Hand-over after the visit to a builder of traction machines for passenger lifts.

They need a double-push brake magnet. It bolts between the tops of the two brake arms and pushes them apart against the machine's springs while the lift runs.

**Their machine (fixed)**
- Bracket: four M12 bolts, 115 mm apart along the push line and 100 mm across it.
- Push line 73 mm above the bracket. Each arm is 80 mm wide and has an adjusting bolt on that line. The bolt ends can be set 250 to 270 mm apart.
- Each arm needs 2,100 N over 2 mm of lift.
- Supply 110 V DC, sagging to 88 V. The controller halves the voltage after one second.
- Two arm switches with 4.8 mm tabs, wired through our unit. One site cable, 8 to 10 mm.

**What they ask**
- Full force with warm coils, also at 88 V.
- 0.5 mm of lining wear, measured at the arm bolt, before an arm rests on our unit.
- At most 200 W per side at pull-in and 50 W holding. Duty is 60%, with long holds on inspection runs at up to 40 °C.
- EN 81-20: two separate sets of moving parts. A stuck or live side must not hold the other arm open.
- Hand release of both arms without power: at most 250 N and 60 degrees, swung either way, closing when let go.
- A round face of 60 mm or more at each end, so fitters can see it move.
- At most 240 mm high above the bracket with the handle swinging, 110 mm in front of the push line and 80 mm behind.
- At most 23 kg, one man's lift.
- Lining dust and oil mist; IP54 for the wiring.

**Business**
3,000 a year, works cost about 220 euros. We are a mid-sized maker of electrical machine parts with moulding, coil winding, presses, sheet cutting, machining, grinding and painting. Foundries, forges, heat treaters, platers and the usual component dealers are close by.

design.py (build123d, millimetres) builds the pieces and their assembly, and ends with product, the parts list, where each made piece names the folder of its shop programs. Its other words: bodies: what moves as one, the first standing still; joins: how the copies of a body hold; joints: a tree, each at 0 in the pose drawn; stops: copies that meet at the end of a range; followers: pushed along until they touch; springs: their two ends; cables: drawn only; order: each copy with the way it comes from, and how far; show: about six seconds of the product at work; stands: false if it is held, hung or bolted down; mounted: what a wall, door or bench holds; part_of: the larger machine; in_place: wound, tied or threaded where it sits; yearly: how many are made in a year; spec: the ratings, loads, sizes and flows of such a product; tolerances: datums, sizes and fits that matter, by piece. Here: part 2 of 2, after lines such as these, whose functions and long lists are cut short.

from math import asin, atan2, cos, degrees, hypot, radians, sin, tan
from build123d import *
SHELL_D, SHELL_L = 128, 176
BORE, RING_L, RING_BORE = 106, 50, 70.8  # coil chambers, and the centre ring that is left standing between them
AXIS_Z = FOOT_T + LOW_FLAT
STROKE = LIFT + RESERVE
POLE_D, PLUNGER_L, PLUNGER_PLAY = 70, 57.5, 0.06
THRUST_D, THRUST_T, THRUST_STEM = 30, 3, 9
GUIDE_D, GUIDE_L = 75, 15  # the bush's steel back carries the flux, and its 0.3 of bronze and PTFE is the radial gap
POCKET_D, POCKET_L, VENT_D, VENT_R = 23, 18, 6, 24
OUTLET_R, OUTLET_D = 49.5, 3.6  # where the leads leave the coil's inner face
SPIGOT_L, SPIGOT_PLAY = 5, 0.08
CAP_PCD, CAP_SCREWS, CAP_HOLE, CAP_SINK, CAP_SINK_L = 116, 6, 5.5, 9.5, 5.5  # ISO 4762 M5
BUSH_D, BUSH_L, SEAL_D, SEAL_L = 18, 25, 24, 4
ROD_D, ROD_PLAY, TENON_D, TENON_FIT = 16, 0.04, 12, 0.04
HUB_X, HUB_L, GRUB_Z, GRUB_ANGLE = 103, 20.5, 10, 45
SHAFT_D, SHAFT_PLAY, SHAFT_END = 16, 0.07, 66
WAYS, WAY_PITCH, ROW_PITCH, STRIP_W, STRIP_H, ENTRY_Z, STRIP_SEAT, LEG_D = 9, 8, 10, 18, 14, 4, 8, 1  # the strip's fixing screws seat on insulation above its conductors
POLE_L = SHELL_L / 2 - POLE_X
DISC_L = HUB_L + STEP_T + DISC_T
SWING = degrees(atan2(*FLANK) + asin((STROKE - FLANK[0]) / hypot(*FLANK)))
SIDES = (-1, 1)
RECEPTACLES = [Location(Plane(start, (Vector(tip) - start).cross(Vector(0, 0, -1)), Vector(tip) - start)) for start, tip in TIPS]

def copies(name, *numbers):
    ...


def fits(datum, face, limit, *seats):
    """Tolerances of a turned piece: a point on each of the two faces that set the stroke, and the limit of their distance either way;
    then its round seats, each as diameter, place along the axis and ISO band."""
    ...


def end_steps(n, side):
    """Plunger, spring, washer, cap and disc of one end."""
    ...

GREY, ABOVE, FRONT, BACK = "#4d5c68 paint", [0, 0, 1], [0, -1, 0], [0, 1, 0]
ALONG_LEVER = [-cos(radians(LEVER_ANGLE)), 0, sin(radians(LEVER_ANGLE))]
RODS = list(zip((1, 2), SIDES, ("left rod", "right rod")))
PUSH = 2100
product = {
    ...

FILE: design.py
    "order": [
        {"put": ["Shell-1"]},
        *[{"put": [f"Guide ring-{n}"], "from": [side, 0, 0], "travel": 80} for n, side, _ in RODS],
        {"put": ["Foot-1"], "from": [0, 0, -1], "travel": 10},
        {"put": copies("Foot screw, thread lock", 1, 2, 3, 4), "from": [0, 0, -1], "travel": 30},
        # Each coil is potted and flash-tested first, and slid in on heat-transfer paste as its leads are drawn up through the shell
        *[step for n, side, _ in RODS for step in (
            {"group": f"coil {n}", "steps": [{"put": [f"Bobbin-{n}"]}, {"put": [f"Winding-{n}"], "in_place": "wound"}, {"put": [f"Potting-{n}"], "in_place": "poured"}]},
            {"put": [f"@coil {n}"], "from": [side, 0, 0], "travel": 70})],
        # Cam, pads, journals and O-rings get MoS2 grease
        {"group": "shaft", "steps": [{"put": ["Release shaft-1"]}, {"put": ["Head washer-1"], "from": BACK, "travel": 135},
                                     {"put": ["Shaft O-ring-2"], "from": BACK, "travel": 126}, {"put": ["Shaft O-ring-1"], "from": BACK, "travel": 12}]},
        {"put": ["@shaft"], "from": FRONT, "travel": 135},
        {"put": ["Wave washer-1"], "from": BACK, "travel": 8},
        {"put": ["Shaft clip-1"], "from": ABOVE, "travel": 25},
        *end_steps(1, -1), *end_steps(2, 1),
        {"put": ["Lever-1"], "from": ALONG_LEVER, "travel": 25},
        {"put": ["Lever set screw, thread lock-1"], "from": FRONT, "travel": 10},
        {"put": ["Knob-1"], "from": ALONG_LEVER, "travel": 20},
        {"group": "box", "steps": [{"put": copies("Insert", 1, 2, 3, 4)}, {"put": ["Junction box-1"], "from": [0, 0, -1], "travel": 10},
                                   *[{"put": [name], "from": [side, 0, 0], "travel": 12} for name, side in zip(("Cable gland-1", "Spare gland-1"), SIDES)],
                                   *[{"put": [f"Gland nut-{n}"], "path": [[-side * 8, 0, 0], [0, 0, 35]]} for n, side, _ in RODS]]},
        {"put": ["Base gasket-1"], "from": ABOVE, "travel": 5},
        {"put": ["@box"], "from": ABOVE, "travel": 10},
        {"put": copies("Box screw, thread lock", 1, 2, 3, 4), "from": ABOVE, "travel": 45},
        {"put": copies("Grommet", 1, 2), "from": ABOVE, "travel": 45},
        {"put": ["Earth lug-1"], "from": ABOVE, "travel": 40},  # on bare metal
        {"put": ["Earth washer-1"], "from": ABOVE, "travel": 40},
        {"put": ["Earth screw-1"], "from": ABOVE, "travel": 50},
        {"group": "strip", "steps": [{"put": ["Terminal strip-1"]}, {"put": copies("Varistor", 1, 2), "from": BACK, "travel": 12},
                                     {"put": copies("Terminal screw", *range(1, 2 * WAYS + 1)), "from": ABOVE, "travel": 12}]},
        {"put": ["@strip"], "from": ABOVE, "travel": 30},
        {"put": copies("Strip screw", 1, 2), "from": ABOVE, "travel": 40},
        {"put": ["Lid gasket-1"], "from": ABOVE, "travel": 5},
        {"put": ["Lid-1"], "from": ABOVE, "travel": 10},
        {"put": copies("Lid screw", 1, 2, 3, 4), "from": ABOVE, "travel": 15},
        {"put": copies("Push-on terminal", 1, 2, 3, 4), "from": ABOVE, "travel": 20},
        *[{"put": [f"Terminal boot-{n}"], "from": list(-at.z_axis.direction), "travel": 13} for n, at in enumerate(RECEPTACLES, 1)],
    ],
    "show": [{"move": {"release": SWING}, "seconds": 1.6}, {"move": {"release": 0}, "seconds": 1.4},
             *[{"move": {"left rod": at, "right rod": at}, "seconds": 0.75} for at in (STROKE, 0, STROKE, 0)]],
    "part_of": "lift traction machine",
    "stands": False,
    "mounted": ["Foot-1"],
    # The lengths hold each rod's stroke within 0.3, and that comes off the reserve: the lift is set at the arm's bolt
    "tolerances": {"Shell": {"datums": [[-RING_L / 2, 0, -OUTLET_R]],
                             "features": [*[{"at": [side * x, 0, 0], "d": d, "size": "H7"} for side in SIDES for d, x in ((GUIDE_D, (RING_L - GUIDE_L) / 2), (BORE, SHELL_L / 2 - 2))],
                                          *[{"at": [side * SHELL_L / 2, 0, CAP_PCD / 2], "place": 0.05} for side in SIDES],
                                          {"at": [0, -BORE / 2, 0], "d": SHAFT_D, "size": "H7", "position": 0.1}]},
                   "Plunger": fits((VENT_R, 0, 0), (VENT_R, 0, PLUNGER_L), 0.05),
                   "Thrust pad": fits((10, 0, -THRUST_T), (10, 0, 0), 0.03, (TENON_D + TENON_FIT, THRUST_STEM / 2, "js7")),
                   "End cap": fits((0, CAP_PCD / 2, 0), (0, VENT_R, -POLE_L), 0.05, (BUSH_D, -SPIGOT_L, "H7"), (BORE - SPIGOT_PLAY, -1, "h7"))},

    # Duty S5, 60%. The lift's controller holds the fuse and halves the voltage after a second, which leaves a quarter of these watts
    "spec": {"volts": 110, "watts": 540, "grams": 20000, "mates": [["Foot-1", "M12"]],
             "work": [{"drive": "release", "by": "arm", "out": body, "travel": STROKE, "newtons": 2 * PUSH} for _, _, body in RODS],
             "loads": [{"on": f"Push disc-{n}", "newtons": PUSH, "way": [-side, 0, 0], "at": [side * (HUB_X + DISC_L), 0, AXIS_Z]} for n, side, _ in RODS]},
}
